Subject: Chiller for our rotary evaporators

Hello,

We supply rotary evaporators to chemistry laboratories. Most of them still cool the glass condenser with tap water that runs to the drain. We want a benchtop recirculating chiller that serves one evaporator in a closed loop, and expect to sell about 1,500 a year.

It should take 500 W from the coolant at 15 °C in a 20 °C room. The user sets any temperature from -5 to +20 °C, and it should hold within 1 K, also at half load. It must keep running in a 35 °C room. The coolant is water or water with ethylene glycol. We need 2 L/min through the loop, but our glass must never see more than 0.7 bar. The chiller should hold at least 2.5 L. The user fills it from above, reads the level from the front and drains it without tools.

It stands on a bench beside the evaporator, so please stay within 320 mm wide, 480 mm deep and 560 mm high, everything included, and 34 kg dry. One person must be able to shift it along the bench without lifting its full weight. Full, it must not tip over when tilted by 10° in any direction. No air opening may let a 12 mm finger reach anything live or turning.

It has to fit what our customers already own:
- coolant hoses with GL14 cap nuts, so male GL14 threads at the back
- a drain fitting with a male G1/4 thread
- an overflow hose of 12 mm bore
- a 115 V, 60 Hz supply through a detachable lead for an IEC 60320 C14 inlet, at most 1,000 W
- an RS-485 data line with an RJ45 plug

Materials, processes and suppliers are yours to choose.

Kind regards

## Design

Positions are in mm: x from the cabinet's middle (right is positive, seen from the front), y back from the front, z up from the bench.

**1. What the cooling duty asks**
- At -5 °C in a 35 °C room, the faces of a thermoelectric module would stand about 60 K apart. One stage stalls near 70 K, so almost no capacity is left. I use a compressor circuit with R134a.
- The condenser rejects the load and the compressor's input: 500 + 450 = 950 W.
- 2 L/min carries 500 W with a rise of 500 / (0.033 × 4,190) = 3.6 K.

**2. Heavy and hot below, wet above**
- A tank beside the compressor needs 171 + 200 = 371 mm of width; the limit is 320. Behind the condenser, compressor, fan, fins, tank and drain valve add up to about 480 mm before any air gap.
- So a shelf at z = 270 divides the cabinet. The 10.8 kg compressor, fan and condenser stand below it, the tank, pump and electrics above.
- The condenser with its bends reaches from x = -129 to +134. That sets the cabinet's width of 280.

**3. Air straight through**
- Air enters under six front louvres, passes the compressor, and is pushed by a 200 mm fan through the fins and out of the rear slots.
- The 83 aluminium fins of 44 × 210 give 2 × 83 × 8,416 mm² = 1.4 m². Sixteen copper passes run through them.
- The end plates stop 1.6 short of the rear panel, and foam strips close the gaps over and under the fins, so hardly any hot air circles back to the fan.
- The lower rear slots are 11.5 high. Between louvres the gap is 10.7; without the 5.5 return on each lip it would be 14.5 and admit a finger.

**4. Holding 1 K at half load**
- A stopped compressor must wait about three minutes for the pressures to equalise. At 250 W the tank then warms by 250 × 180 / (3 × 4,190) = 3.6 K.
- So the compressor runs on, and a pulsed solenoid valve lets hot gas past the capillary into the evaporator. An accumulator of 0.23 L keeps unboiled liquid from the compressor.
- A 22 bar pressure switch and a 45 °C thermostat lie in series with the relay's coil, and stop the compressor whatever the controller does.

**5. A coil in the tank**
- A plate exchanger has narrow channels that plain water can freeze shut. A coil in the open tank tolerates some ice.
- One stainless tube, 9.525 × 0.75, winds down outside and up inside. Its windings have 2π × (70 + 48) × 3.5 × π × 9.525 = 0.078 m². Every refrigerant joint lies outside the water.
- The levels follow in order: top of coil 335.8, tip of level switch 339, lower gauge mark 342, bottom of overflow bore 391.7.
- To the overflow the tank holds 177.6 × 164.2 × 111.8 = 3.26 L, less about 0.2 L for the coil.

**6. Coolant loop**
- The pump's centre is at 308, 31 below the lowest level, so it is always flooded. It is magnet-coupled and reaches 0.6 bar at most with water.
- The narrowest bores are 8 mm, where 2 L/min flows at 0.66 m/s.
- The acetal GL14 ports sit in an upstand of the tank, on two flats that take the torque of the cap nuts. The rear panel only has clearance holes round them, so it carries no hose load.
- The return tube ends at z = 300, under the lowest level, so the outside loop does not run back at a stop.
- A clear sight tube shows the level through a slot in the right front column.

**7. Water away from mains**
- A splash wall divides the pump from the power board. The board's underside is 10.8 above the shelf, clear of a puddle. On the board, mains keeps to the right, low voltage to the left and middle.
- The control board behind the sloping fascia reads sensors and keys, and talks RS-485.

**8. Moving and standing**
- Two rubber feet in front keep the chiller from rolling; two swivel castors stand behind. The user lifts the front, about half of 33 kg, by the recess under the lid. Even with the whole weight on the castors, each carries about 16.5 kg and is rated for 25.

**9. Materials and processes at 1,500 a year**
- Cabinet: DC01 steel, 1.21 thick, laser cut, bent and powder coated. One gauge and one bend radius serve all panels; corners need reliefs, and holes stay clear of bends.
- Base, shelf, shroud and splash wall: galvanised steel, laser cut and bent. The base is 1.9 thick, as it carries the compressor.
- Tank: 304 stainless, laser cut, bent, TIG welded and passivated, for water and glycol. The seams between its walls can be reached from outside.
- End plates: turret punched, with drawn collars. Fins: stamped with collars.
- Refrigerant lines: copper tube on a CNC bender, with radii of about two diameters and straight ends for brazing. At 25 bar the expanded hairpins, the widest copper tubes on the high side, see 2.5 × 6.6 / 1.55 = 10.6 MPa; hot annealed copper is allowed about 33.
- Barbs, sockets, ports, filler collar and cap: turned. Feet: moulded EPDM. Tank jacket and labels: die cut.

**10. Bought parts**
Compressor with relay and cover, fan, pump, drier, accumulator, solenoid valve, pressure switch, thermostat, Pt100, level switch, ball valve, castors, C14 inlet with fuses, rocker, RJ45 socket, display, keys, hoses and fasteners.

**11. Order of assembly**
1. Press nuts into the base; fit feet and castors.
2. Lace and expand the condenser, braze its bends and screw it to the shroud. Weld the tank round its coil. Weld and coat the front.
3. Mount condenser, fan and compressor, set the lower refrigerant lines and the accumulator in place, then mount front, shelf and tank.
4. Add the solenoid valve, the upper lines and the capillary; braze the lines, leak test, evacuate and charge.
5. Close the foam jacket; fit sensors, ports, pump, splash wall and power board.
6. Lay mains and earth leads, then fit sight tube and hoses, and lag the cold refrigerant lines, the pump and the hoses of the loop.
7. Fit the rear panel with its sockets, plug in the low-voltage leads, and screw in the drain valve.
8. Fit sides, lid, collar and cap, each panel on its earth lead. Test earth and insulation, and run under load.

**12. Check against the brief**

| Target | Verdict |
|---|---|
| 320 × 480 × 560 | met: 280 × 421 × 506 over drain valve and cap |
| 34 kg dry | met: 30.1 kg with wiring |
| 1,000 W | met: rated 850 W; compressor and fan (5.5 + 0.5) × 115 = 690 VA, low voltage about 30 W |
| 500 W at 15 °C | to be tested; estimate 560 W |
| -5 to +20 °C, within 1 K | to be tested; the control software is still to be written |
| 35 °C room | to be tested; estimate 19 bar against the 22 bar cut-out |
| 2 L/min | to be tested |
| 0.7 bar | not yet shown: pump's maximum 0.6 bar, and at most 0.04 bar from the tank's height above the bench, make 0.64 with water, but about 0.68 with cold glycol, which is 7% denser. Measure it with the loop shut and the pump's voltage at its highest; if it exceeds 0.7, the voltage must come down |
| 2.5 L | met: about 3.0 L |
| Fill above, level in front, drain without tools | filling and level met: filler cap, sight tube; draining open: quarter-turn lever, but the last quarter litre needs tipping |
| 12 mm finger | met: widest air gap 11.5 |
| 10° tilt | to be tested; with the centre of mass at half height, 253 × tan 10° = 45, and the nearest castor contact is 96 from the middle |
| Moved by one person | met: grip and castors |
| GL14, G1/4, 12 mm hose, C14, RJ45 | met: male GL14 ports, female G1/4 in the drain valve, 12 mm barb, C14 inlet, RJ45 socket; the buyer has yet to confirm the RS-485 pins (4, 5 and 8) |
| Water or water-glycol | met by the wetted materials: stainless steel, acetal, PVC, PP, silicone, plated brass |

Weak spots:
- The drain's lower edge is 9.6 above the tank floor. About 0.25 L stays unless the chiller is tipped back. This is open: ask the buyer whether tipping will do; if not, the outlet moves to the tank floor.
- There is no air filter; the fins are blown clean through the rear slots.
- The drain valve must come off before the rear panel can.
- In humid rooms, dew can form on the jacket (10 mm, but 6 under the tank) at the lowest settings, and sooner on the bare drain fitting and gauge hose. That hose runs above the mains leads, so before release both need lagging, and the leads a drip guard.

design.py (build123d, millimetres) builds the pieces and their assembly, and ends with product, the parts list, where each made piece names the folder of its shop programs. Its other words: bodies: what moves as one, the first standing still; joins: how the copies of a body hold; joints: a tree, each at 0 in the pose drawn; holds_by: the pair that keeps a setting, or hand, or load; loose: taken away before the rest moves; flexible: thin and springy; stops: copies that meet at the end of a range; order: each copy with the way it comes from, and how far; show: about six seconds of the product at work; set: formed after fitting; comes_out: pulls right out; in_place: wound, tied or threaded where it sits; yearly: how many are made in a year; spec: the ratings, loads, sizes and flows of such a product; harnesses: wires and cables with their ends, holds and runs, cut to length; fills: oil, gas, sand, potting or vacuum in a vessel, not drawn. Part 1 of 3:

FILE: design.py
"""Benchtop recirculating chiller: 115 V, R134a, 3 litres, -10 to +25 C."""
from collections import namedtuple
from math import cos, radians, sin, tan

from build123d import *


X, Y, Z = Vector(1, 0, 0), Vector(0, 1, 0), Vector(0, 0, 1)
CUT = Mode.SUBTRACT
LEFT, RIGHT = -1, 1
HAND = {LEFT: "Left", RIGHT: "Right"}

# Cabinet. Each sheet is bent at an inner radius of its thickness.
# Cut edges are deburred by brushing, to a break of 0.2 to 0.3, and drawn square
T, BASE_T = 1.21, 1.9  # 18 and 14 gauge
RELIEF = 2 * T + 0.5
COAT = 0.2  # cut-outs are this much larger, for the powder coat
HALF, DEPTH, BOTTOM, TOP = 140, 385, 40, 495
SIDE_TOP, LID_BOTTOM = 460, 461
COLUMN = {LEFT: -120, RIGHT: 88}  # inner edges of the front columns
COLUMN_RETURN, REAR_LAP = 10.5, 14
HEM, EAR = 8, 19  # flanges at a side's top and bottom, and their ears
LID_NOTCH_X, LID_NOTCH_Z, LID_RETURN = 104, 487.5, 30
GRIP_Y, GRIP_TOP = 13, 479  # the fascia's top roofs the recess, by which the front is lifted
HOOK_Y, HOOK_STEM, HOOK_NOSE, HOOK_TOP, HOOK_PLAY = 11, 10, 5, GRIP_TOP, 0.7  # the rails hook the lid's front
REAR_Y, REAR_HALF, REAR_TOP, REAR_RIM = DEPTH - T, 137.5, 492, 18
BASE_Z, BASE_HALF, BASE_Y, BASE_RIM = BOTTOM + T, 138.5, (12, 381), 18
FLOOR = BASE_Z + BASE_T
SHELF_Z, SHELF_HALF, SHELF_RIM = 270, 137, 20
FOOT_X, FOOT_Y, FOOT_D = 115, 28, 30
FOOT_SEAT, FOOT_SPACER = 8, (10, 7)  # the screw tightens on a spacer
CASTOR_X, CASTOR_Y, TRAIL, WHEEL_D, WHEEL_W = 108, 355, 12, 32, 14
SWIVEL = {LEFT: 205, RIGHT: 145}

# Front: louvres and fascia between two rails
FRONT_X = {LEFT: -119, RIGHT: 87}
RAIL_Y, RAIL_X, RAIL_FOOT, CHEEK_Y, CHEEK_Z = 45, 134.5, 22, 11, 54
LOUVRES, LOUVRE_Z, LOUVRE_PITCH, LIP, LIP_Y, LEAN, LOUVRE_SLOPE = 6, 41, 50.5, 19.5, 0.5, 30, 44
LIP_RETURN = 5.5  # turns the edge in, and keeps fingers out
FASCIA_Z, FASCIA_SLOPE = LOUVRE_Z + LOUVRES * LOUVRE_PITCH, 62
TAB_S, TAB, TAB_PLAY, FASCIA_TAB_Z = 34, 12, 0.2, 440  # tabs locate the slats in the rails
SLOPE = Plane((0, LIP_Y, LIP), x_dir=X, z_dir=(0, -cos(radians(LEAN)), sin(radians(LEAN))))
FACE = Plane(SLOPE.origin + Z * FASCIA_Z, x_dir=X, z_dir=SLOPE.z_dir)
KNEE = FACE.from_local_coords((0, FASCIA_SLOPE))
FILM = 0.25
FOIL_AT, FOIL = (-38, 31), (160, 58)
DISPLAY_AT, WINDOW = (-73, 31), (60, 42)
DISPLAY_PINS = [(s * WINDOW[0] / 2, (1.5 - k) * 2.54) for s in HAND for k in range(4)]
KEY, KEY_DOME, KEYS = 16, 120, [(-22.5, 43), (-22.5, 19), (21.5, 43), (21.5, 19)]  # up, down, start, stop
ROCKER_AT, ROCKER_HOLE, ROCKER_TILT, ROCKER_PIVOT = (65, 25), (22, 30), 24, -3
WELD_POST, WELD_THREAD = 10, 6  # the board's posts are welded to the fascia's back, so that they leave no mark in front
CONTROL, CONTROL_AT, CONTROL_POSTS, CONTROL_GAP = (158, 56), (-38, 31), (148, 44), T + WELD_POST
KEY_POST, KEY_PEGS, BOOT_DEPTH = (-37.5, 0), 9, 45  # a fifth post amid the keys; a key's two pegs; the boot over the switch's tabs
PCB = 1.6

# Level gauge
GAUGE_X, GAUGE_Y, GAUGE_Z, GAUGE_D, GAUGE_BORE = 124.5, 10, (306, 432), 10, 7
SLOT_Z, SLOT = 366.5, (9, 91)
LABEL_AT, LABEL = (115, 374), (45, 166)
MARKS_Z, FLOAT_D, FLOAT_Z = (342, 382), 6, 325
STEM_D, STEM_SEAT, STEM_BORE = 21, 4, 5.5

# Rear panel
REAR_FIX_X = 131
VENT_X, VENT_W, VENT_BAR = 8, 103, 6
VENTS = [(59, 11.5, 16.4, 13), (418, 6, 10, 2)]  # lowest row, height, pitch, rows
PORT_X, PORT_Z = {"in": -49, "out": -88}, 477
STUB_X, OVERFLOW_Z, DRAIN_Z = -62, 396.5, 293.5
KNOCKOUT_X, KNOCKOUT_D = 90, 13.5
INLET_AT, INLET_HOLE, DRAWER_OUT = (103.5, 376.5), (27, 31), 10  # IEC 60320 C14
DATA_AT, DATA_HOLE, DATA_SCREWS = (104, 328.5), 24, [(9.5, 12), (-9.5, -12)]  # D-size flange
RATING_X, RATING_Z, RATING = 54, (377, 345.5), (65, 31)
PORT_LABEL_AT, PORT_LABEL, TAG_Z, TAG = (-73, 449), (51, 25), (354, 308), (19, 7)
STUB_PLAY = 2  # round the tank's fittings, where they pass the panel

# Tank, 3 litres below the overflow
TANK_X, TANK_Y, TANK_Z = {LEFT: -108, RIGHT: 72}, (200, 368), (278, 410)
TANK_T = 1.9  # the body, which carries the ports and the drain valve
LEGS_Y, LEG_W, LEG_FOOT, UPSTAND_X, UPSTAND_Z = (235, 340), 30, 24, -24, 489.5
FOAM, FLOOR_FOAM, PORT_NOTCH = 10, 6, 25
FILLER_Y, NECK_D, NECK_WALL, NECK_TOP, FILLER_HOLE = 338, 44.45, 1.5, 490, 48
CAP_D, CAP_H, FILLER_BORE, LEAD_IN = 64, 5.5, 32, (0.8, 2.2)
Ring = namedtuple("Ring", "bore cord groove z")
COLLAR_RING, CAP_RING = Ring(36, 3.5, 4.5, -13), Ring(29, 1.8, 2.5, -7.5)  # the thicker ring keeps the collar in when the cap is pulled
RETURN_Y, GAUGE_BARB_Y, GAUGE_BARB_Z = 295, 250, (306, 398)
DIP_Z = (300, 420)  # the return ends under the lowest level, so that the outside loop stays full at a stop
PROBE_AT, LEVEL_AT, THERMOSTAT_AT, PROBE_L, LEVEL_L = (-18, 258), (4, 288), (52, 345), 125, 90  # the level switch trips before the coil is bare
G14, SOCKET_D, SOCKET_L, SOCKET_SPIGOT = 13.157, 22, 19, 15.5  # G1/4, ISO 228
Barb = namedtuple("Barb", "hose wall bore collar shank tooth")
BARB, SMALL_BARB = Barb(12, 2.5, 9.6, 15, 19, 6), Barb(8, 3, STEM_BORE, 11, 13, 4.5)
TEETH, CREST, CLIP_W = 3, 0.4, 6
GL_D, GL_PITCH, GL_DEPTH, GL_TIP, GL_Z = 14, 2.5, 0.85, 0.8, (32.5, 47.5)  # GL14, DIN 168
PORT_D, PORT_BORE, PORT_THREAD, STEM_THREAD, BULKHEAD = 17, 8, 14, 12, 11
PORT_FLATS, PORT_KEY, PORT_FLANGE = 14.4, 1.5, (21, 6)  # two flats keep the port from turning with a cap nut
VALVE_AF, VALVE_L, VALVE_BALL = 20, 34, 11
PUMP_X, PUMP_Z, PUMP_Y, PUMP_OUT_Y, PUMP_TOP, PUMP_HEAD, PUMP_FOOT_Y = -70, 308, (68, 128), 116, 360, (60, 24), 86

# Refrigerant circuit. Each tube slips into the next size, for brazing.
LINE, PASS, COIL, WALL = 6.35, 7.938, 9.525, 0.75
FINS, FIN, FIN_PITCH, FIN_X, FIN_Y, FIN_Z, FIN_SIZE = 83, 0.15, 2.54, -97, 342, 156, (44, 210)
HAIRPIN_WALL, FIN_HOLE, EXPANDED, PLATE_COLLAR = 0.8, 8.1, 8.15, 1.8  # the hairpins are laced loosely, then expanded into the collars of fins and end plates
FLARE = (0.7, 2)  # the same stroke flares each mouth, as a cup for the braze
TUBE_PITCH, PASSES, SPIGOT = 25.4, 16, 7
PACK = {LEFT: FIN_X, RIGHT: FIN_X + (FINS - 1) * FIN_PITCH + FIN}
PLATE_X = {LEFT: PACK[LEFT] - T, RIGHT: PACK[RIGHT] + PLATE_COLLAR + T}  # the end plates' outer faces
TUBES = [(FIN_Y - (-1) ** k * TUBE_PITCH * cos(radians(30)) / 2, FIN_Z + ((PASSES - 1) / 2 - k) * TUBE_PITCH / 2) for k in range(PASSES)]
MOUTH_X, LINE_X, LINE_R = FIN_X - 9, -126, TUBE_PITCH / 2
SHROUD_Y, SHROUD_RIM, FAN_X, FAN, FAN_BORE, FAN_DEPTH, FAN_HOLES, FAN_FLANGE = 298, 24, 7, 200, 190, 60, 176, 4
PLATE_Y, PLATE_Z = (SHROUD_Y + 6, BASE_Y[1]), (48, 268)
SEAL_Y, SEAL_Z = SHROUD_Y + SHROUD_RIM + 1, (FLOOR, SHELF_Z - T - FOAM)  # foam strips keep the air from going round the fins
COMPRESSOR_AT, MOUNTS, GROMMET, SLEEVE = (0, 135), (165, 102), (12, 3, 5), 11
DISCHARGE, PROCESS, SUCTION, TERMINALS = Vector(-102, 123, 130), Vector(-102, 143, 190), Vector(95, 135, 205), ((71, 117), (98, 153), (95, 150))
SUCTION_DROP, SUCTION_STUB_R = 45, 14  # the suction stub is lagged down to its bend, so that no dew drips on the terminal cover
# Long loops let the compressor rock on its mounts
DISCHARGE_LOOP_Y, SUCTION_LOOP, SUCTION_LOOP_Z, LOOP_FLOOR = (218, 76), (10, 46), 250, 72
DRIER_D, DRIER_L, DRIER_CLIP, LIQUID_RISE = 19, 90, 1.2, (235, 210)
DRIER_TOP = Vector(PLATE_X[LEFT] - T - DRIER_CLIP - DRIER_D / 2, 290, 190)  # its outlet points down
# The accumulator keeps back the liquid that the coil doesn't boil
ACCUMULATOR_AT, ACCUMULATOR_D, ACCUMULATOR_Z = (103, 203), 50.8, (95, 262)
# The evaporator winds down outside and up inside, all of it under the gauge's lower mark
COIL_X, COIL_Y, COIL_TOP, COIL_R, INNER_R, COIL_PITCH, COIL_TURNS, TAIL_R = -18, 284, 331, 70, 48, 12.5, 3.5, 30
CROSSOVER_Y = COIL_Y - 57  # the run from one winding to the other passes under the gap between them
TAIL_Y, TAIL_TOP, SUCTION_R, VAPOUR_RISE = 236, 428, 16, 32
CAPILLARY, CAPILLARY_WALL, LOOP_R, LOOP_PITCH, LOOPS, CAPILLARY_R, CAPILLARY_Y, CAPILLARY_TOP = 2, 0.45, 21, 2.5, 6.5, 6, 262, 454
LAG, THIN_LAG = 8, 6  # foam on all that is cold; thinner in the fan's draught
# The compressor runs on, and a pulsed valve lets hot gas past the capillary: that holds the temperature at part load
TEE_AT, TEE_ARM, TEE_RISE_Y = Vector(LINE_X, 172, 225), 12, (275, 300)
BYPASS_Z, BYPASS_TOP, BYPASS_FOOT, BYPASS_COIL = (290, 316), 345, 1.5, (32, 28)
PRESSURE_SWITCH_L = 68
REDUCER_D, REDUCER_L, REDUCER_BORE, REDUCER_DEPTH, REDUCER_SIDE = 15, 16, 5, 9, (6.5, 2, 6)  # side hole: size, floor, height

# Electrics on the shelf
POWER, POWER_AT, POWER_POSTS, POWER_GAP = (110, 90), (34, 112), (100, 80), 12
SPLASH_X, SPLASH_Y, SPLASH_TOP, SPLASH_FOOT = -27, (62, 188), 375, 20  # a wall between the pump and the board; its top is a ledge for the sensors' leads
DRY_X, LEDGE_X = SPLASH_X + T, SPLASH_X - SPLASH_FOOT / 2
BUSH_HOLE, CAPILLARY_HOLE = 18, 8
BUSHES = {"compressor": ("Shelf-1", Vector(110, 102, SHELF_Z), Z), "pressure": ("Shelf-1", Vector(-118, 128, SHELF_Z), Z),
          "fan": ("Shelf-1", Vector(110, 272, SHELF_Z), Z), "wall": ("Splash wall-1", Vector(DRY_X, 78, 332), X)}
# Earth studs, with the way that each lead leaves. Shelf and rear panel take ring terminals, the inlet's lead on a stud of its own; the other leads push on tabs
Earth = namedtuple("Earth", "holder point way leads")
LUG, STUD_FLANGE = 0.8, (5.5, 0.8)  # toothed washers, rings and tabs are equally thick
PRESSED_EARTHS = {"inlet": Earth("Shelf-1", Vector(114, 325, SHELF_Z), Z, [-Y]),
                  "rear bond": Earth("Shelf-1", Vector(122, 350, SHELF_Z), Z, [Y - X, -Y + X / 8]),
                  "motors": Earth("Shelf-1", Vector(104, 146, SHELF_Z), Z, [-Y, X + Y / 2]),
                  "rear": Earth("Rear panel-1", Vector(REAR_FIX_X, REAR_Y - T, 302), -Y, [-X - Z / 3]),  # the side's lap hides its head
                  "lid bond": Earth("Rear panel-1", Vector(110, REAR_Y - 10, REAR_TOP - T), -Z, [-X]),
                  "front": Earth("Left rail-1", Vector(-128, RAIL_Y + T, 360), Y, [-Z]),
                  "front bond": Earth("Shelf-1", Vector(-125, 88, SHELF_Z), Z, [-Y - X / 3, -Y + X / 6])}
WELDED_EARTHS = {"left": Earth("Left side-1", Vector(T - HALF, 100, 420), X, [-Z]), "right": Earth("Right side-1", Vector(HALF - T, 335, 415), -X, [-Z]),
                 "lid": Earth("Lid-1", Vector(110, 300, TOP - T), -Z, [Y])}
EARTHS = PRESSED_EARTHS | {name: e._replace(point=e.point + e.way * STUD_FLANGE[1]) for name, e in WELDED_EARTHS.items()}
EARTH_TABS = {name: Plane(e.point + e.way * LUG, x_dir=e.leads[0], z_dir=e.way) for name, e in EARTHS.items() if e.holder != "Shelf-1" and name != "rear"}
BLADE, SMALL_BLADE, BLADE_L, TAB_HEEL, TAB_RISE = 6.3, 4.8, 8, 6, 30  # tabs for push-on receptacles, DIN 46244
TAB_WAY = Vector(cos(radians(TAB_RISE)), 0, sin(radians(TAB_RISE)))
TAB_TIP = X * TAB_HEEL + TAB_WAY * (BLADE_L + 2)
RELAY_Z, COVER_WALL, COVER_CATCH = 138, 1.5, 0.5  # under the compressor's terminal cover
COVER_ROOM = [(TERMINALS[0][0], TERMINALS[0][1] - COVER_WALL), (TERMINALS[1][0] + COVER_WALL, TERMINALS[1][1] - COVER_WALL), (TERMINALS[2][0], TERMINALS[2][1] - COVER_WALL)]
COMPRESSOR_TABS = {pin: Vector(x, 141, RELAY_Z - BLADE_L) for pin, x in (("PE", 91), ("N", 100), ("L", 109))}
FAN_BLOCK = ((FAN_X + FAN_BORE / 2 + 1, 117), (246, 278), (FIN_Z, FIN_Z + 16))
FAN_TABS = {pin: Vector(111, y, FIN_Z - BLADE_L) for pin, y in (("L", 252), ("N", 262), ("PE", 272))}
# Seats of cable ties: the face, the way of the bundle and its size. Mounts are pushed into holes; the fan's terminal block has a bridge of its own
Seat = namedtuple("Seat", "holder point up along bundle")
SADDLE, SADDLE_H, SADDLE_HOLE, TRUNK_X = (10, 11), 4.5, 4.8, 128
TIE_MOUNTS = {
    **{f"mains {k}": Seat("Shelf-1", (TRUNK_X, y, SHELF_Z), Z, Y, d) for k, (y, d) in enumerate([(285, 7), (235, 8), (182, 8), (105, 7)], 1)},
    "mains 5": Seat("Shelf-1", (95, 56, SHELF_Z), Z, X, 7.5),
    **{f"rail {k}": Seat("Right rail-1", (118, RAIL_Y + T, z), Y, Z, 7.5) for k, z in enumerate((205, 135), 1)},
    "cord": Seat("Compressor-1", (100, 106, TERMINALS[2][0] + T), Z, Y, 7.5),
    "left": Seat("Shelf-1", (-117, 102, SHELF_Z), Z, Y, 5),
    "loads": Seat("Splash wall-1", (DRY_X, 115, 332), X, Y, 4), "link": Seat("Splash wall-1", (DRY_X, 85, 358), X, Y, 4),
    "data 1": Seat("Shelf-1", (89, 260, SHELF_Z), Z, Y, 4.5), "data 2": Seat("Shelf-1", (45, 172, SHELF_Z), Z, X, 4.5),
    "data 3": Seat("Splash wall-1", (DRY_X, 172, 335), X, Z, 4.5),
    **{f"ledge {k}": Seat("Splash wall-1", (LEDGE_X, y, SPLASH_TOP + T), Z, Y, d) for k, (y, d) in enumerate([(150, 4), (105, 6.5)], 1)},
}
FAN_SEAT = Seat("Fan frame-1", (FAN_BLOCK[0][1], FAN_TABS["PE"].Y, FIN_Z + 8), X, Z, 5.5)
BRIDGE_AT, BRIDGE, TIE_SLOT = Vector(-55, RAIL_Y + 2 * T, SHELF_Z + 11), 8, (7, 3)  # a tie through the shelf's rim leaves the pump room to slide off its barb
POWER_PLUGS = {"mains": (45, -28), "compressor": (45, -8), "fan": (45, 12), "pump": (-48, -20), "link": (-48, 5), "bypass": (-48, 27),
               "pressure": (-14, 23.5), "thermostat": (-14, 36)}
CONTROL_PLUGS = {"panel": (-51, -22), "data": (-52, 22), "probe": (-32, 22), "level": (-2, 22)}
ROCKER_TABS, ROCKER_DEPTH = [(-5.5, 7), (5.5, 7), (-5.5, -7), (5.5, -7)], 28
# IEC 60320 C14, seen from outside with the earth pin on top: live is on the left
INLET_PINS, INLET_DEPTH, TERMINAL_PITCH, PLUG_PITCH = {"live": (-7, 3.6), "earth": (0, 7.6), "neutral": (7, 3.6)}, 22, 10, 2.5
DATA_DEPTH, RJ45 = 32, (11.8, 8.5)  # a feed-through, with a second jack inside
POWER_PLANE = Plane((*POWER_AT, SHELF_Z - T + POWER_GAP))
CONTROL_PLANE = Plane(FACE.from_local_coords((*CONTROL_AT, -CONTROL_GAP)), x_dir=-X, z_dir=-FACE.z_dir)


def corners(size, at=(0, 0)):
    return [(at[0] + i * size[0] / 2, at[1] + j * size[1] / 2) for i in (-1, 1) for j in (-1, 1)]


CONTROL_HOLES, POWER_HOLES = [*corners(CONTROL_POSTS), KEY_POST], corners(POWER_POSTS)

# M4 screws in clinch nuts: points where the two pieces meet, and the way the head looks
Fixing = namedtuple("Fixing", "nut_in holds points way grip")
FIX_X, TOP_FIX_Y, BOTTOM_FIX_Y, CLINCH, CLINCH_M6, POST, CLEAR = 128, 58, 95, 5.4, 8.7, 4.2, 4.5
RAIL_FIX_X = 124  # the heads clear the sides' flanges
SHROUD_FIX = [(x, SHROUD_Y + 13) for x in (-60, 50)]
FIXINGS = {
    "lid": Fixing("Rear panel-1", "Lid-1", [(x, REAR_Y, 467) for x in (-117, 117)], Y, T),
    "rear": Fixing("Rear panel-1", "Base-1", [(x, REAR_Y - 10, FLOOR) for x in (-60, 60)], -Z, BASE_T),
    "shroud": Fixing("Shroud-1", "Base-1", [(*p, FLOOR) for p in SHROUD_FIX], -Z, BASE_T),
    "shelf": Fixing("Shroud-1", "Shelf-1", [(*p, SHELF_Z - T) for p in SHROUD_FIX], Z, T),
    "fan": Fixing("Shroud-1", "Fan frame-1", [(x, SHROUD_Y, z) for x, z in corners((FAN_HOLES, FAN_HOLES), (FAN_X, FIN_Z))], -Y, FAN_FLANGE),
    "pump": Fixing("Shelf-1", "Pump-1", [(*p, SHELF_Z) for p in corners((68, 22), (PUMP_X, PUMP_FOOT_Y))], Z, 3),
    "bypass": Fixing("Shelf-1", "Bypass valve-1", [(LINE_X, TEE_AT.Y - 20, SHELF_Z)], Z, BYPASS_FOOT),
    "splash": Fixing("Shelf-1", "Splash wall-1", [(SPLASH_X + 12, POWER_AT[1] + y, SHELF_Z) for y in (-24, 24)], Z, T),
    "accumulator": Fixing("Accumulator-1", "Shelf-1", [(ACCUMULATOR_AT[0] + x, ACCUMULATOR_AT[1] - 38, SHELF_Z - T) for x in (-9, 9)], Z, T),
    "drier": Fixing("End plate-1", "Shroud-1", [(PLATE_X[LEFT], SHROUD_Y + 14, FIN_Z)], -X, T + 2 * DRIER_CLIP),
}
for s, hand in HAND.items():
    FIXINGS |= {
        f"{hand} rail foot": Fixing(f"{hand} rail-1", "Base-1", [(s * RAIL_FIX_X, TOP_FIX_Y, FLOOR)], -Z, BASE_T),
        f"{hand} rail shelf": Fixing("Shelf-1", f"{hand} rail-1", [(s * FIX_X, RAIL_Y + T, SHELF_Z + 11)], -Y, T),
        f"{hand} side top": Fixing(f"{hand} rail-1", f"{hand} side-1", [(s * FIX_X, TOP_FIX_Y, SIDE_TOP - T)], Z, T),
        f"{hand} side foot": Fixing("Base-1", f"{hand} side-1", [(s * FIX_X, BOTTOM_FIX_Y, BASE_Z)], -Z, T),
        f"{hand} side rear": Fixing("Rear panel-1", f"{hand} side-1", [(s * REAR_FIX_X, REAR_Y, z) for z in (90.5, 410.5)], Y, T),
        f"{hand} tank": Fixing("Shelf-1", f"{hand} tank end-1", [(TANK_X[s] + s * 16, y, SHELF_Z) for y in LEGS_Y], Z, T),
        f"{hand} end plate": Fixing(f"End plate-{1 + (s > 0)}", "Shroud-1", [(PLATE_X[s], SHROUD_Y + 14, FIN_Z + z) for z in (-70, 70)], X * s, T),
    }
FEET = [(s * FOOT_X, FOOT_Y) for s in HAND]
CASTORS = [(s * CASTOR_X, CASTOR_Y) for s in HAND]
MOUNT_SITES = corners(MOUNTS, COMPRESSOR_AT)

# Where the tank's fittings stand on its walls, and which way they point
OVERFLOW = (Vector(STUB_X, TANK_Y[1], OVERFLOW_Z), Y)
OUTLET = (Vector(PUMP_X, TANK_Y[0], PUMP_Z), -Y)
RETURN = (Vector(PORT_X["in"], RETURN_Y, TANK_Z[1]), Z)
BARB_SITES = [OVERFLOW, OUTLET, RETURN]
SMALL_BARB_SITES = [(Vector(TANK_X[RIGHT], GAUGE_BARB_Y, z), X) for z in GAUGE_BARB_Z]
SOCKET_SITES = [(Vector(STUB_X, TANK_Y[1], DRAIN_Z), Y), *((Vector(*p, TANK_Z[1]), Z) for p in (PROBE_AT, LEVEL_AT, THERMOSTAT_AT))]
PORT_SITES = [Vector(x, TANK_Y[1] - PORT_KEY, PORT_Z) for x in PORT_X.values()]
STEM_SITES = [Vector(GAUGE_X, RAIL_Y, z) for z in GAUGE_Z]
TAILS = [Vector(x, TAIL_Y, TAIL_TOP) for x in (COIL_X - COIL_R, COIL_X + INNER_R)]
VALVE_AT = SOCKET_SITES[0][0] + Y * SOCKET_L

# Centre lines of the tubes, corner to corner
HAIRPIN_L = PLATE_X[RIGHT] + 3 + LINE_R - MOUTH_X
HAIRPIN_RUN = [(0, 0, -LINE_R), (HAIRPIN_L, 0, -LINE_R), (HAIRPIN_L, 0, LINE_R), (0, 0, LINE_R)]
BEND_RUN = [(SPIGOT, 0, -LINE_R), (LINE_X - MOUTH_X, 0, -LINE_R), (LINE_X - MOUTH_X, 0, LINE_R), (SPIGOT, 0, LINE_R)]
DISCHARGE_RUN = [DISCHARGE + X * SPIGOT, (LINE_X, DISCHARGE.Y, DISCHARGE.Z), *((LINE_X, DISCHARGE_LOOP_Y[0], z) for z in (DISCHARGE.Z, LOOP_FLOOR)),
                 *((LINE_X, DISCHARGE_LOOP_Y[1], z) for z in (LOOP_FLOOR, TEE_AT.Z)), TEE_AT - Y * (TEE_ARM - SPIGOT)]
CONDENSER_RUN = [TEE_AT + Y * (TEE_ARM - SPIGOT), (LINE_X, TEE_RISE_Y[0], TEE_AT.Z), (LINE_X, TEE_RISE_Y[1], TUBES[0][1]), (LINE_X, *TUBES[0]), (MOUTH_X + SPIGOT, *TUBES[0])]
BYPASS_END = TAILS[0] + (-REDUCER_SIDE[1], 0, REDUCER_SIDE[2])
BYPASS_RUN = [(LINE_X, TEE_AT.Y, BYPASS_TOP - SPIGOT), (LINE_X, TEE_AT.Y, BYPASS_END.Z), (LINE_X, TAIL_Y, BYPASS_END.Z), BYPASS_END]
LIQUID_RUN = [(MOUTH_X + SPIGOT, *TUBES[-1]), (LINE_X, *TUBES[-1]), (LINE_X, LIQUID_RISE[0], TUBES[-1][1]), (LINE_X, *LIQUID_RISE),
              (DRIER_TOP.X, DRIER_TOP.Y, LIQUID_RISE[1]), DRIER_TOP - Z * SPIGOT]
VAPOUR_RUN = [TAILS[1] - Z * SPIGOT, TAILS[1] + Z * VAPOUR_RISE, (*ACCUMULATOR_AT, TAIL_TOP + VAPOUR_RISE), (*ACCUMULATOR_AT, ACCUMULATOR_Z[1] - SPIGOT)]
SUCTION_RUN = [(*ACCUMULATOR_AT, ACCUMULATOR_Z[0] + SPIGOT), (*ACCUMULATOR_AT, LOOP_FLOOR), (ACCUMULATOR_AT[0], SUCTION_LOOP[1] + 20, LOOP_FLOOR),
               (*SUCTION_LOOP, LOOP_FLOOR), (*SUCTION_LOOP, SUCTION_LOOP_Z), (SUCTION.X, SUCTION.Y, SUCTION_LOOP_Z), SUCTION - Z * SPIGOT]
Coil = namedtuple("Coil", "toward radius pitch turns")  # a positive pitch is right-handed
OUTER_END, INNER_START = (Vector(COIL_X + x, COIL_Y, COIL_TOP - COIL_TURNS * COIL_PITCH) for x in (COIL_R, -INNER_R))
EVAPORATOR_LEGS = [[TAILS[0], (TAILS[0].X, TAIL_Y, COIL_TOP), (TAILS[0].X, COIL_Y, COIL_TOP)], Coil(X, COIL_R, COIL_PITCH, COIL_TURNS),
                   [OUTER_END, *((end.X, CROSSOVER_Y, end.Z) for end in (OUTER_END, INNER_START)), INNER_START],
                   Coil(X, INNER_R, -COIL_PITCH, COIL_TURNS), [(TAILS[1].X, COIL_Y, COIL_TOP), (TAILS[1].X, TAIL_Y, COIL_TOP), TAILS[1]]]
LOOP_FOOT = TUBES[-1][1] + (LINE + CAPILLARY) / 2  # the capillary's coil is tied down on the liquid line
LOOP_END = Vector(DRIER_TOP.X - LOOPS * LOOP_PITCH, DRIER_TOP.Y - 2 * LOOP_R, LOOP_FOOT + LOOP_R)
CAPILLARY_LEGS = [[DRIER_TOP - Z * (DRIER_L - SPIGOT), (DRIER_TOP.X, DRIER_TOP.Y, LOOP_END.Z)], Coil(-Y, LOOP_R, LOOP_PITCH, LOOPS),
                  [LOOP_END, LOOP_END + Z * LOOP_R, (DRIER_TOP.X, CAPILLARY_Y, TEE_AT.Z), (LINE_X, CAPILLARY_Y, SHELF_Z - 15), (LINE_X, CAPILLARY_Y, CAPILLARY_TOP),
                   (TAILS[0].X, TAIL_Y, CAPILLARY_TOP), TAILS[0] - Z * (SPIGOT + 3)]]

# Hoses: size, bend radius, centre line from barb to barb
PORT_END, STEM_END = PORT_SITES[0].Y - BULKHEAD, RAIL_Y + BULKHEAD
HOSES = {
    "Pump hose": (BARB, 0, [OUTLET[0] - Y * BARB.shank, (PUMP_X, PUMP_Y[1] + 2, PUMP_Z)]),
    "Supply hose": (BARB, 80, [(PORT_X["out"], PUMP_OUT_Y, PUMP_TOP - TEETH * BARB.tooth), (PORT_X["out"], PUMP_OUT_Y, PORT_Z), (PORT_X["out"], PORT_END, PORT_Z)]),
    "Return hose": (BARB, 29, [(PORT_X["in"], PORT_END, PORT_Z), (PORT_X["in"], RETURN_Y, PORT_Z), RETURN[0] + Z * BARB.shank]),
    "Gauge hose": (SMALL_BARB, 24, [(GAUGE_X, STEM_END, GAUGE_Z[0]), (GAUGE_X, GAUGE_BARB_Y, GAUGE_Z[0]), SMALL_BARB_SITES[0][0] + X * SMALL_BARB.shank]),
    "Vent hose": (SMALL_BARB, 24, [(GAUGE_X, STEM_END, GAUGE_Z[1]), (GAUGE_X, 100, GAUGE_Z[1]), (GAUGE_X, 160, GAUGE_BARB_Z[1]),
                                   (GAUGE_X, GAUGE_BARB_Y, GAUGE_BARB_Z[1]), SMALL_BARB_SITES[1][0] + X * SMALL_BARB.shank]),
}

# Foam round lines and hoses: bore, thickness, bend radius, centre line
JACKET_TOP, HOSE_D = TANK_Z[1] + FOAM, BARB.hose + 2 * BARB.wall
WRAPS = {
    "Vapour wrap": (PASS, LAG, SUCTION_R, [(TAILS[1].X, TAIL_Y, JACKET_TOP), *VAPOUR_RUN[1:]]),
    "Suction wrap": (PASS, THIN_LAG, SUCTION_R, [(*ACCUMULATOR_AT, ACCUMULATOR_Z[0]), *SUCTION_RUN[1:-1], SUCTION - Z * (SUCTION_DROP - SUCTION_STUB_R)]),
    "Neck wrap": (NECK_D, THIN_LAG, 0, [(0, FILLER_Y, JACKET_TOP), (0, FILLER_Y, TOP - T)]),  # up to the lid, so that spills stay out
    "Intake wrap": (HOSE_D, LAG, 0, [OUTLET[0] - Y * FOAM, (PUMP_X, PUMP_Y[1] + LAG, PUMP_Z)]),
    "Supply wrap": (HOSE_D, LAG, *HOSES["Supply hose"][1:]),
    "Return wrap": (HOSE_D, LAG, HOSES["Return hose"][1], [*HOSES["Return hose"][2][:-1], RETURN[0] + Z * FOAM]),
}


# Features that many pieces share

def facing(point, way):
    return Plane(point, z_dir=way).location


def block(xs, ys, zs, mode=Mode.ADD):
    with Locations((min(xs), min(ys), min(zs))):
        Box(*(max(span) - min(span) for span in (xs, ys, zs)), align=Align.MIN, mode=mode)


def rod(point, way, d, length, mode=Mode.ADD):
    with Locations(facing(point, way)):
        Cylinder(d / 2, length, align=(Align.CENTER, Align.CENTER, Align.MIN), mode=mode)


def hole(point, way, d, reach=2.5):
    rod(Vector(point) - way * reach, way, d, 2 * reach, CUT)


def fixing_holes(copy):
    for fixing in FIXINGS.values():
        if copy in (fixing.nut_in, fixing.holds):
            for point in fixing.points:
                hole(point, fixing.way, CLINCH if copy == fixing.nut_in else CLEAR, fixing.grip + 1)
    for sites, d in ((PRESSED_EARTHS, 4), (BUSHES, BUSH_HOLE), (TIE_MOUNTS, SADDLE_HOLE)):
        for holder, point, way, *_ in sites.values():
            if holder == copy:
                hole(point, way, d)


def pad(size, height, radius=0, at=(0, 0), plane=Plane.XY):
    with BuildPart() as part:
        with BuildSketch(plane), Locations(at):
            RectangleRounded(*size, radius) if radius else Rectangle(*size)
        extrude(amount=height)
    return part.part


def folded(plane, line, span, t=T):
    """Sheet folded along a line of points and drawn out over span; the metal lies left of the line."""
    points = [Vector(p) for p in line]
    lefts = [Z.cross(b - a).normalized() for a, b in zip(points, points[1:])]
    pairs = list(zip(lefts[:1] + lefts, lefts + lefts[-1:]))
    back = [p + (a + b) * t / (1 + a.dot(b)) for p, (a, b) in zip(points, pairs)]
    with BuildPart() as part:
        with BuildSketch(plane.offset(min(span))) as section:
            Polygon(*points, *back[::-1], align=None)
            for p, q, (a, b) in list(zip(points, back, pairs))[1:-1]:
                outer, inner = (p, q) if a.cross(b).Z > 0 else (q, p)
                fillet(section.vertices().sort_by_distance(outer)[0], 2 * t)
                fillet(section.vertices().sort_by_distance(inner)[0], t)
        extrude(amount=max(span) - min(span), dir=plane.z_dir)
    return part.part


def across(line, ys, t=T):
    return folded(Plane.XZ, line, [-y for y in ys], t)


def handed(side, line):
    """A line that is drawn for the right side, for either."""
    return line if side == RIGHT else line[::-1]


def turned(outside, bore=0):
    """Revolves an outside of (diameter, z) points round a plain bore."""
    with BuildPart() as part:
        with BuildSketch(Plane.XZ):
            Polygon((bore / 2, outside[0][1]), *((d / 2, z) for d, z in outside), (bore / 2, outside[-1][1]), align=None)
        revolve(axis=Axis.Z)
    return part.part


def tube(run, d, wall, radius):
    """A tube along a run, its corners bent at a radius."""
    run = [Vector(p) for p in run]
    with BuildPart() as part:
        with BuildLine():
            end = run[0]
            for before, corner, after in zip(run, run[1:], run[2:]):
                into, out = (corner - before).normalized(), (after - corner).normalized()
                setback = radius * tan(radians(into.get_angle(out)) / 2)
                if (corner - into * setback - end).length > 0.01:
                    Line(end, corner - into * setback)
                end = corner + out * setback
                TangentArc(corner - into * setback, end, tangent=into)
            Line(end, run[-1])
        with BuildSketch(Plane(run[0], z_dir=run[1] - run[0])):
            Circle(d / 2)
            Circle(d / 2 - wall, mode=CUT)
        sweep()
    return part.part


def wound(legs, d, wall, bend):
    """A tube of runs with a coil between each two."""
    with BuildPart() as part:
        for run, (toward, radius, pitch, turns) in zip(legs[::2], legs[1::2]):
            start = Vector(run[-1])
            heading = (start - Vector(run[-2])).normalized()
            frame = Plane(start + toward * radius, x_dir=-toward, z_dir=toward.cross(heading) if pitch < 0 else heading.cross(toward))
            path = Edge.make_helix(abs(pitch), abs(pitch) * turns, radius, lefthand=pitch < 0)
            with BuildSketch(Plane(start, z_dir=heading)):
                Circle(d / 2)
                Circle(d / 2 - wall, mode=CUT)
            sweep(path=frame * path, is_frenet=True)
        add([tube(run, d, wall, bend) for run in legs[::2]])
    return part.part


# Cabinet

def make_base():
    with BuildPart() as base:
        add(across([(-BASE_HALF, BASE_Z + BASE_RIM), (-BASE_HALF, BASE_Z), (BASE_HALF, BASE_Z), (BASE_HALF, BASE_Z + BASE_RIM)], (BASE_Y[0], BASE_Y[1]), BASE_T))
        for site in FEET + CASTORS + MOUNT_SITES:
            hole((*site, BASE_Z), Z, CLINCH_M6)
        fixing_holes("Base-1")
    return base.part


def make_side(side):
    x, edge = side * HALF, COLUMN[side]
    column = [(edge, COLUMN_RETURN), (edge, 0)]
    with BuildPart() as panel:
        add(folded(Plane.XY, handed(side, [*column, (x, 0), (x, DEPTH), (x - side * REAR_LAP, DEPTH)]), (BOTTOM + RELIEF, SIDE_TOP - RELIEF)))
        add(folded(Plane.XY, handed(side, [*column, (x - side * 2 * T, 0)]), (BOTTOM, SIDE_TOP)))
        add(across(handed(side, [(x - side * HEM, BOTTOM), (x, BOTTOM), (x, SIDE_TOP), (x - side * HEM, SIDE_TOP)]), (RELIEF, DEPTH - RELIEF)))
        for y, z in ((BOTTOM_FIX_Y, BOTTOM), (TOP_FIX_Y, SIDE_TOP - T)):
            block((x - side * HEM, x - side * EAR), (y - 10, y + 10), (z, z + T))
        if side == RIGHT:
            add(pad(SLOT, -T, 0.6, (GAUGE_X, SLOT_Z), Plane.XZ), mode=CUT)
        fixing_holes(f"{HAND[side]} side-1")
    return panel.part


def make_lid():
    with BuildPart() as lid:
        add(folded(Plane.YZ, [(DEPTH, LID_BOTTOM), (DEPTH, TOP), (0, TOP), (0, LID_BOTTOM), (LID_RETURN, LID_BOTTOM)], (RELIEF - HALF, HALF - RELIEF)))
        add(across([(HALF, LID_BOTTOM), (HALF, TOP), (-HALF, TOP), (-HALF, LID_BOTTOM)], (RELIEF, DEPTH - RELIEF)))
        for side in HAND:  # the corners close to a hair's gap and are not welded
            block((side * HALF, side * (HALF - T)), (0, DEPTH), (LID_BOTTOM, TOP - 2 * T))
        zs, behind = (LID_BOTTOM, LID_BOTTOM + T), HOOK_Y + HOOK_STEM + HOOK_PLAY  # the return gives way to the grip, but for a tongue under each hook
        block((TAB_X[0] - HOOK_PLAY, TAB_X[1] + HOOK_PLAY), (HOOK_Y - HOOK_NOSE - HOOK_PLAY, behind), zs, CUT)
        block((FRONT_X[LEFT] + 4, FRONT_X[RIGHT] - 4), (behind, LID_RETURN), zs, CUT)
        for y, z in ((0, LID_BOTTOM + 2 * T), (REAR_Y, LID_BOTTOM)):
            block((T + 0.2 - HALF, HALF - T - 0.2), (y, y + T), (z, TOP - 2 * T))
        add(pad((2 * LID_NOTCH_X, 80), -T, 2, (0, LID_NOTCH_Z - 40), Plane.XZ.offset(-REAR_Y)), mode=CUT)
        hole((0, FILLER_Y, TOP), Z, FILLER_HOLE)
        fixing_holes("Lid-1")
    return lid.part


def make_rear_panel():
    with BuildPart() as panel:
        add(folded(Plane.YZ, [(REAR_Y - REAR_RIM, FLOOR), (REAR_Y, FLOOR), (REAR_Y, REAR_TOP), (REAR_Y - REAR_RIM, REAR_TOP)], (-REAR_HALF, REAR_HALF)))
        for side in HAND:  # the foot clears the rims of the base
            block((side * (BASE_HALF - 3 * BASE_T), side * HALF), (REAR_Y - REAR_RIM, REAR_Y - 2 * T), (FLOOR, FLOOR + T), CUT)
        with BuildSketch(Plane.XZ.offset(-REAR_Y)):
            for lowest, height, pitch, rows in VENTS:
                with Locations((VENT_X, lowest + pitch * (rows - 1) / 2)), GridLocations(VENT_W + VENT_BAR, pitch, 2, rows):
                    RectangleRounded(VENT_W, height, 0.6)
            for at, d in [*(((x, PORT_Z), PORT_D) for x in PORT_X.values()), ((STUB_X, OVERFLOW_Z), BARB.collar), ((STUB_X, DRAIN_Z), SOCKET_D)]:
                with Locations(at):
                    Circle(d / 2 + STUB_PLAY)
            with Locations(DATA_AT):
                Circle(DATA_HOLE / 2)
                with Locations(*DATA_SCREWS):
                    Circle(1.6)
            with Locations(INLET_AT):
                Rectangle(*(size + COAT for size in INLET_HOLE))
            with Locations((-128.5, SIDE_TOP - 2), (128.5, SIDE_TOP - 2)):
                Rectangle(5, 5)
            with Locations((KNOCKOUT_X, PORT_Z)):
                Circle(KNOCKOUT_D / 2)
                Circle(KNOCKOUT_D / 2 - T, mode=CUT)
                Rectangle(1.5, KNOCKOUT_D, mode=CUT)
                with GridLocations(19, 0, 2, 1):
                    Circle(1.2)
        extrude(amount=T, mode=CUT)
        fixing_holes("Rear panel-1")
    return panel.part


def make_shelf():
    y0, rim = RAIL_Y + T, SHELF_Z + SHELF_RIM
    with BuildPart() as shelf:
        add(across([(-SHELF_HALF, rim), (-SHELF_HALF, SHELF_Z - T), (SHELF_HALF, SHELF_Z - T), (SHELF_HALF, rim)], (y0 + RELIEF, BASE_Y[1])))
        add(folded(Plane.YZ, [(y0, rim), (y0, SHELF_Z - T), (BASE_Y[1], SHELF_Z - T)], (RELIEF - SHELF_HALF, SHELF_HALF - RELIEF)))
        for site, d in [((LINE_X, CAPILLARY_Y), CAPILLARY_HOLE), ((LINE_X, TEE_AT.Y), LINE + 4), (ACCUMULATOR_AT, round(PASS + 2 * LAG)),
                        *((p, POST) for p in corners(POWER_POSTS, POWER_AT))]:
            hole((*site, SHELF_Z), Z, d)
        with BuildSketch(Plane(BRIDGE_AT, X, -Y)), GridLocations(0, BRIDGE, 1, 2):
            SlotOverall(*TIE_SLOT)
        extrude(amount=T, mode=CUT)
        fixing_holes("Shelf-1")
    return shelf.part


def make_splash_wall():
    with BuildPart() as wall:
        add(across([(SPLASH_X - SPLASH_FOOT, SPLASH_TOP), (SPLASH_X, SPLASH_TOP), (SPLASH_X, SHELF_Z), (SPLASH_X + SPLASH_FOOT, SHELF_Z)], SPLASH_Y))
        for site in corners(POWER_POSTS, POWER_AT)[:2]:
            hole((*site, SHELF_Z), Z, POST + 2)
        fixing_holes("Splash wall-1")
    return wall.part

def slope_tab(z, xs, play=0):
    return pad((max(xs) - min(xs), TAB + 2 * play), -T - 2 * play, 0, (sum(xs) / 2, TAB_S), Plane(SLOPE.origin + Z * z, X, SLOPE.z_dir).offset(play))


def upright_tab(xs, play=0):
    return pad((max(xs) - min(xs), TAB + 2 * play), -T - 2 * play, 0, (sum(xs) / 2, FASCIA_TAB_Z), Plane.XZ.offset(play - KNEE.Y))


TAB_X = (FRONT_X[LEFT] - T, FRONT_X[RIGHT] + T)


def make_rail(side):
    x, tab_top = FRONT_X[side], SIDE_TOP - T
    cheek = (x, x + side * T)
    with BuildPart() as rail:
        add(folded(Plane.YZ, [(RAIL_Y + T + RAIL_FOOT, tab_top), (RAIL_Y, tab_top), (RAIL_Y, FLOOR), (RAIL_Y + T + RAIL_FOOT, FLOOR)], (x + side * 2 * T, side * RAIL_X)))
        add(folded(Plane.XY, handed(side, [(x, CHEEK_Y), (x, RAIL_Y + T), (side * RAIL_X, RAIL_Y + T)])[::-1], (CHEEK_Z, tab_top - 3 * T)))
        block((side * (RAIL_FIX_X - 8), side * RAIL_X), (TOP_FIX_Y - 8, RAIL_Y + T + RAIL_FOOT), (FLOOR, FLOOR + T))
        block(cheek, (CHEEK_Y, RAIL_Y - T), (CHEEK_Z, LID_BOTTOM))
        block(cheek, (HOOK_Y, HOOK_Y + HOOK_STEM), (LID_BOTTOM, HOOK_TOP))
        block(cheek, (HOOK_Y, HOOK_Y + HOOK_STEM + HOOK_NOSE), (LID_BOTTOM + T + HOOK_PLAY, HOOK_TOP))
        add([slope_tab(LOUVRE_Z + k * LOUVRE_PITCH, cheek, TAB_PLAY) for k in range(LOUVRES + 1)], mode=CUT)
        add(upright_tab(cheek, TAB_PLAY), mode=CUT)
        if side == RIGHT:
            for site in STEM_SITES:
                hole(site, Y, STEM_THREAD + 0.3)
        fixing_holes(f"{HAND[side]} rail-1")
    return rail.part


def make_louvre():
    top = SLOPE.from_local_coords((0, LOUVRE_SLOPE))
    with BuildPart() as louvre:
        add(folded(Plane.YZ, [(top.Y, top.Z), (LIP_Y, LIP), (LIP_Y, 0), (LIP_Y + LIP_RETURN, 0)], FRONT_X.values()))
        add(slope_tab(0, TAB_X))
    return louvre.part


def make_fascia():
    with BuildPart() as fascia:
        add(folded(Plane.YZ, [(GRIP_Y, GRIP_TOP), (GRIP_Y, SIDE_TOP - T), (KNEE.Y, SIDE_TOP - T), (KNEE.Y, KNEE.Z), (LIP_Y, FASCIA_Z + LIP),
                              (LIP_Y, FASCIA_Z), (LIP_Y + LIP_RETURN, FASCIA_Z)], FRONT_X.values()))
        add([slope_tab(FASCIA_Z, TAB_X), upright_tab(TAB_X)])
        with BuildSketch(FACE):
            with Locations(DISPLAY_AT):
                Rectangle(*(size + 1 for size in WINDOW))
            with Locations(ROCKER_AT):
                Rectangle(*(size + COAT for size in ROCKER_HOLE))
            with Locations(*KEYS):
                Rectangle(KEY + 1, KEY + 1)
        extrude(amount=-T, mode=CUT)
    return fascia.part


def make_keypad_foil():
    """One closed, clear film over display and keys."""
    return pad(FOIL, FILM, 1, FOIL_AT)


def make_gauge_label():
    with BuildPart() as label:
        add(pad(LABEL, FILM, 0.5, LABEL_AT))
        add(pad(SLOT, FILM, 0.6, (GAUGE_X, SLOT_Z)), mode=CUT)
    return label.part


def make_rating_label():
    return pad(RATING, FILM, 2)


def make_port_label():
    return pad(PORT_LABEL, FILM, 1)


def make_tag():
    return pad(TAG, FILM, 1)


def make_foot():
    with BuildPart() as foot:
        add(turned([(FOOT_D - 1.5, 0), (FOOT_D, BASE_Z)], FOOT_SPACER[0] - 0.3))
        fillet(foot.edges().filter_by(GeomType.CIRCLE).group_by(Axis.Z)[0].sort_by(SortBy.RADIUS)[-1], 4)
        add(turned([(16, 0), (15, BASE_Z - FOOT_SEAT)]), mode=CUT)
    return foot.part


def make_board(size, holes):
    with BuildPart() as board:
        add(pad(size, PCB))
        with Locations(*holes):
            Hole(1.6)
    return board.part


def make_control_board():
    with BuildPart() as board:
        add(make_board(CONTROL, CONTROL_HOLES))
        with Locations(*((CONTROL_AT[0] - DISPLAY_AT[0] - x, y) for x, y in DISPLAY_PINS)):
            Hole(0.5)
        with Locations(*((CONTROL_AT[0] - x, y - CONTROL_AT[1]) for x, y in KEYS)), GridLocations(0, KEY_PEGS, 1, 2):
            Hole(1)
    return board.part


def make_power_board():
    return make_board(POWER, POWER_HOLES)


# Tank and coolant fittings

TANK_INSIDE = (TANK_X[LEFT] + T, TANK_X[RIGHT] - T)


def make_tank_body():
    (y0, y1), (z0, z1) = TANK_Y, TANK_Z
    with BuildPart() as body:
        add(folded(Plane.YZ, [(y0, z1), (y0, z0), (y1, z0), (y1, z1)], TANK_INSIDE, TANK_T))
        block((TANK_INSIDE[0], UPSTAND_X), (y1 - TANK_T, y1), (z1, UPSTAND_Z))
        with BuildSketch(Plane.XZ.offset(-y1)):
            with Locations(*((x, PORT_Z) for x in PORT_X.values())):
                Circle(PORT_D / 2 + 0.15)
            with Locations((0, PORT_Z)):
                Rectangle(2 * HALF, PORT_FLATS + 0.3, mode=Mode.INTERSECT)
        extrude(amount=TANK_T, mode=CUT)
        hole(*OVERFLOW, BARB.hose + 0.2)
        hole(*OUTLET, BARB.hose + 0.2)
        hole(*SOCKET_SITES[0], SOCKET_SPIGOT + 0.2)
    return body.part


def make_tank_end(side):
    x = TANK_X[side]
    with BuildPart() as end:
        block((x, x - side * T), TANK_Y, TANK_Z)
        fillet(end.edges().filter_by(Axis.X).group_by(Axis.Z)[0], 2 * TANK_T)
        for y in LEGS_Y:
            add(across(handed(side, [(x - side * T, TANK_Z[0]), (x - side * T, SHELF_Z), (x + side * LEG_FOOT, SHELF_Z)]), (y - LEG_W / 2, y + LEG_W / 2)))
        if side == RIGHT:
            for site in SMALL_BARB_SITES:
                hole(*site, SMALL_BARB.hose + 0.2)
        fixing_holes(f"{HAND[side]} tank end-1")
    return end.part


def make_tank_top():
    with BuildPart() as top:
        block(TANK_INSIDE, (TANK_Y[0] + TANK_T, TANK_Y[1] - TANK_T), (TANK_Z[1] - T, TANK_Z[1]))
        hole((0, FILLER_Y, TANK_Z[1]), Z, NECK_D - 2 * NECK_WALL - 1)
        hole(*RETURN, BARB.hose + 0.2)
        for site in SOCKET_SITES[1:]:
            hole(*site, SOCKET_SPIGOT + 0.2)
        for tail in TAILS:
            hole((tail.X, tail.Y, TANK_Z[1]), Z, COIL + 0.075)
    return top.part


def with_lead_in(outside, bore):
    """A turned ring whose mouth is bevelled for an O-ring."""
    (flare, depth), top = LEAD_IN, outside[-1][1]
    with BuildPart() as ring:
        add(turned(outside, bore))
        add(turned([(bore, top - depth), (bore + 2 * flare, top)]), mode=CUT)
    return ring.part


def make_neck():
    return with_lead_in([(NECK_D, 0), (NECK_D, NECK_TOP - TANK_Z[1])], NECK_D - 2 * NECK_WALL)


def make_dip_tube():
    return turned([(COIL, z) for z in DIP_Z], COIL - 2 * WALL)


def make_foam(face):
    (x0, x1), (y0, y1), (z0, z1) = TANK_X.values(), TANK_Y, TANK_Z
    wide, long, high = (x0 - FOAM, x1 + FOAM), (y0 - FOAM, y1 + FOAM), (z0 - FLOOR_FOAM, z1)
    upstand, notch = (x0, UPSTAND_X), COIL / 2 + 0.5
    split = TAIL_Y + notch  # the top is laid in two, round the brazed tails
    with BuildPart() as foam:
        block(*{"Front": ((x0, x1), (y0 - FOAM, y0), high), "Rear": ((x0, x1), (y1, y1 + FOAM), high),
                "Left": ((x0 - FOAM, x0), long, high), "Right": ((x1, x1 + FOAM), long, high),
                "Top": (wide, (split, y1 - TANK_T), (z1, z1 + FOAM)), "Strip": (wide, (y0 - FOAM, split), (z1, z1 + FOAM)),
                "Floor": (TANK_INSIDE, TANK_Y, (z0 - FLOOR_FOAM, z0)), "Upstand": (upstand, (y1 - TANK_T - FOAM, y1 - TANK_T), (JACKET_TOP, UPSTAND_Z))}[face])
        if face == "Rear":
            block(upstand, (y1, y1 + FOAM), (z1, UPSTAND_Z))
        for x in PORT_X.values():
            block((x - PORT_NOTCH / 2, x + PORT_NOTCH / 2), long, (PORT_Z - PORT_NOTCH / 2, TOP), CUT)
        for sites, d in [(BARB_SITES, BARB.collar), (SMALL_BARB_SITES, SMALL_BARB.collar), (SOCKET_SITES, SOCKET_D), ([((0, FILLER_Y, z1), Z)], NECK_D)]:
            for site in sites:
                rod(*site, d + 0.5, FOAM, CUT)
        for tail in TAILS:
            block((tail.X - notch, tail.X + notch), (TAIL_Y - notch, split), (z1, z1 + FOAM), CUT)
    return foam.part


def teeth(barb, root, way=1):
    """The outside of a hose tail, from its root to its tip."""
    points = []
    for k in range(TEETH):
        z = root + way * k * barb.tooth
        points += [(barb.hose, z + way * 1.5), (barb.hose + 2 * CREST, z + way * 2.2), (barb.hose, z + way * barb.tooth)]
    return [(barb.hose, root), *points[:-1], (barb.hose - CREST, points[-1][1])]


def barb_outside(barb):
    return [(barb.hose, -T), (barb.hose, 0), (barb.collar, 0), (barb.collar, barb.shank), *teeth(barb, barb.shank)]


def bulkhead_outside(thread, barb):
    """A hose tail and a fine thread with its relief, up to a shoulder at z = 0."""
    return [*teeth(barb, -BULKHEAD, -1)[::-1], (thread - 1.4, -BULKHEAD), (thread, 0.7 - BULKHEAD), (thread, -2), (thread - 1.4, -2), (thread - 1.4, 0)]


STEM_L, RELIEF_D = RAIL_Y - 3, GL_D - 2 * GL_DEPTH - 0.1
SOCKET_OUTSIDE = [(SOCKET_SPIGOT, -T), (SOCKET_SPIGOT, 0), (SOCKET_D, 0), (SOCKET_D, SOCKET_L - 0.5), (SOCKET_D - 1, SOCKET_L)]
PORT_OUTSIDE = [*bulkhead_outside(PORT_THREAD, BARB), (PORT_D, 0), (PORT_D, PORT_KEY), (PORT_FLANGE[0], PORT_KEY), PORT_FLANGE, (PORT_D, PORT_FLANGE[1]),
                (PORT_D, GL_Z[0] - 5), (PORT_D - 2, GL_Z[0] - 4), (RELIEF_D, GL_Z[0] - 4), (RELIEF_D, GL_Z[0]), (GL_D, GL_Z[0]), (GL_D, GL_Z[1] - 1), (GL_D - 2, GL_Z[1])]
STEM_OUTSIDE = [*bulkhead_outside(STEM_THREAD, SMALL_BARB), (STEM_D, 0), (STEM_D, STEM_L - 0.5), (STEM_D - 1, STEM_L)]
STEM_DEPTH = RAIL_Y - GAUGE_Y + 3
REDUCER_OUTSIDE = [(COIL - 2 * WALL - 0.1, -SPIGOT), (COIL - 2 * WALL - 0.1, 0), (REDUCER_D, 0), (REDUCER_D, REDUCER_L)]


def plug_outside(d, length, ring):
    """A plug with an O-ring groove under a flange."""
    low, high = ring.z - ring.groove / 2, ring.z + ring.groove / 2
    return [(d - 2, -length), (d, 1.5 - length), (d, low), (ring.bore, low), (ring.bore, high), (d, high), (d, 0),
            (CAP_D - 0.8, 0), (CAP_D, 0.4), (CAP_D, CAP_H - 0.6), (CAP_D - 1.2, CAP_H)]


COLLAR_OUTSIDE = plug_outside(NECK_D - 2 * NECK_WALL - 0.25, 20, COLLAR_RING)
CAP_OUTSIDE = plug_outside(FILLER_BORE - 0.2, 13, CAP_RING)


def make_barb():
    return turned(barb_outside(BARB), BARB.bore)


def make_small_barb():
    return turned(barb_outside(SMALL_BARB), SMALL_BARB.bore)


def make_socket():
    return turned(SOCKET_OUTSIDE, G14)


def make_port():
    root, crest = GL_D / 2 - GL_DEPTH, GL_D / 2 + 0.2
    mouth = GL_TIP / 2 + (crest - root) * tan(radians(30))
    with BuildPart() as groove:
        with BuildSketch(Plane.XZ):
            Polygon((root, -GL_TIP / 2), (crest, -mouth), (crest, mouth), (root, GL_TIP / 2), align=None)
        sweep(path=Edge.make_helix(GL_PITCH, GL_PITCH, root), is_frenet=True)
    with BuildPart() as port:
        add(turned(PORT_OUTSIDE, PORT_BORE))
        for side in HAND:
            block((side * PORT_FLATS / 2, side * PORT_D), (-PORT_D, PORT_D), (0, PORT_KEY), CUT)
        for k in range(-1, round((GL_Z[1] - GL_Z[0]) / GL_PITCH) + 1):
            add(Pos(0, 0, GL_Z[0] + k * GL_PITCH) * groove.part, mode=CUT)
    return port.part


def make_gauge_stem():
    seat = Vector(0, 0, RAIL_Y - GAUGE_Y)
    with BuildPart() as stem:
        add(turned(STEM_OUTSIDE))
        add(turned([(STEM_BORE, STEM_OUTSIDE[0][1]), (STEM_BORE, STEM_DEPTH), (0.01, STEM_DEPTH + 0.3 * STEM_BORE)]), mode=CUT)
        rod(seat, X, STEM_BORE, STEM_D, CUT)
        rod(seat + X * STEM_SEAT, X, GAUGE_D + 0.1, STEM_D, CUT)
    return stem.part


def make_sight_tube():
    return turned([(GAUGE_D, GAUGE_Z[0] + STEM_SEAT), (GAUGE_D, GAUGE_Z[1] - STEM_SEAT)], GAUGE_BORE)


def make_collar():
    return with_lead_in(COLLAR_OUTSIDE, FILLER_BORE)


def make_cap():
    return turned(CAP_OUTSIDE)
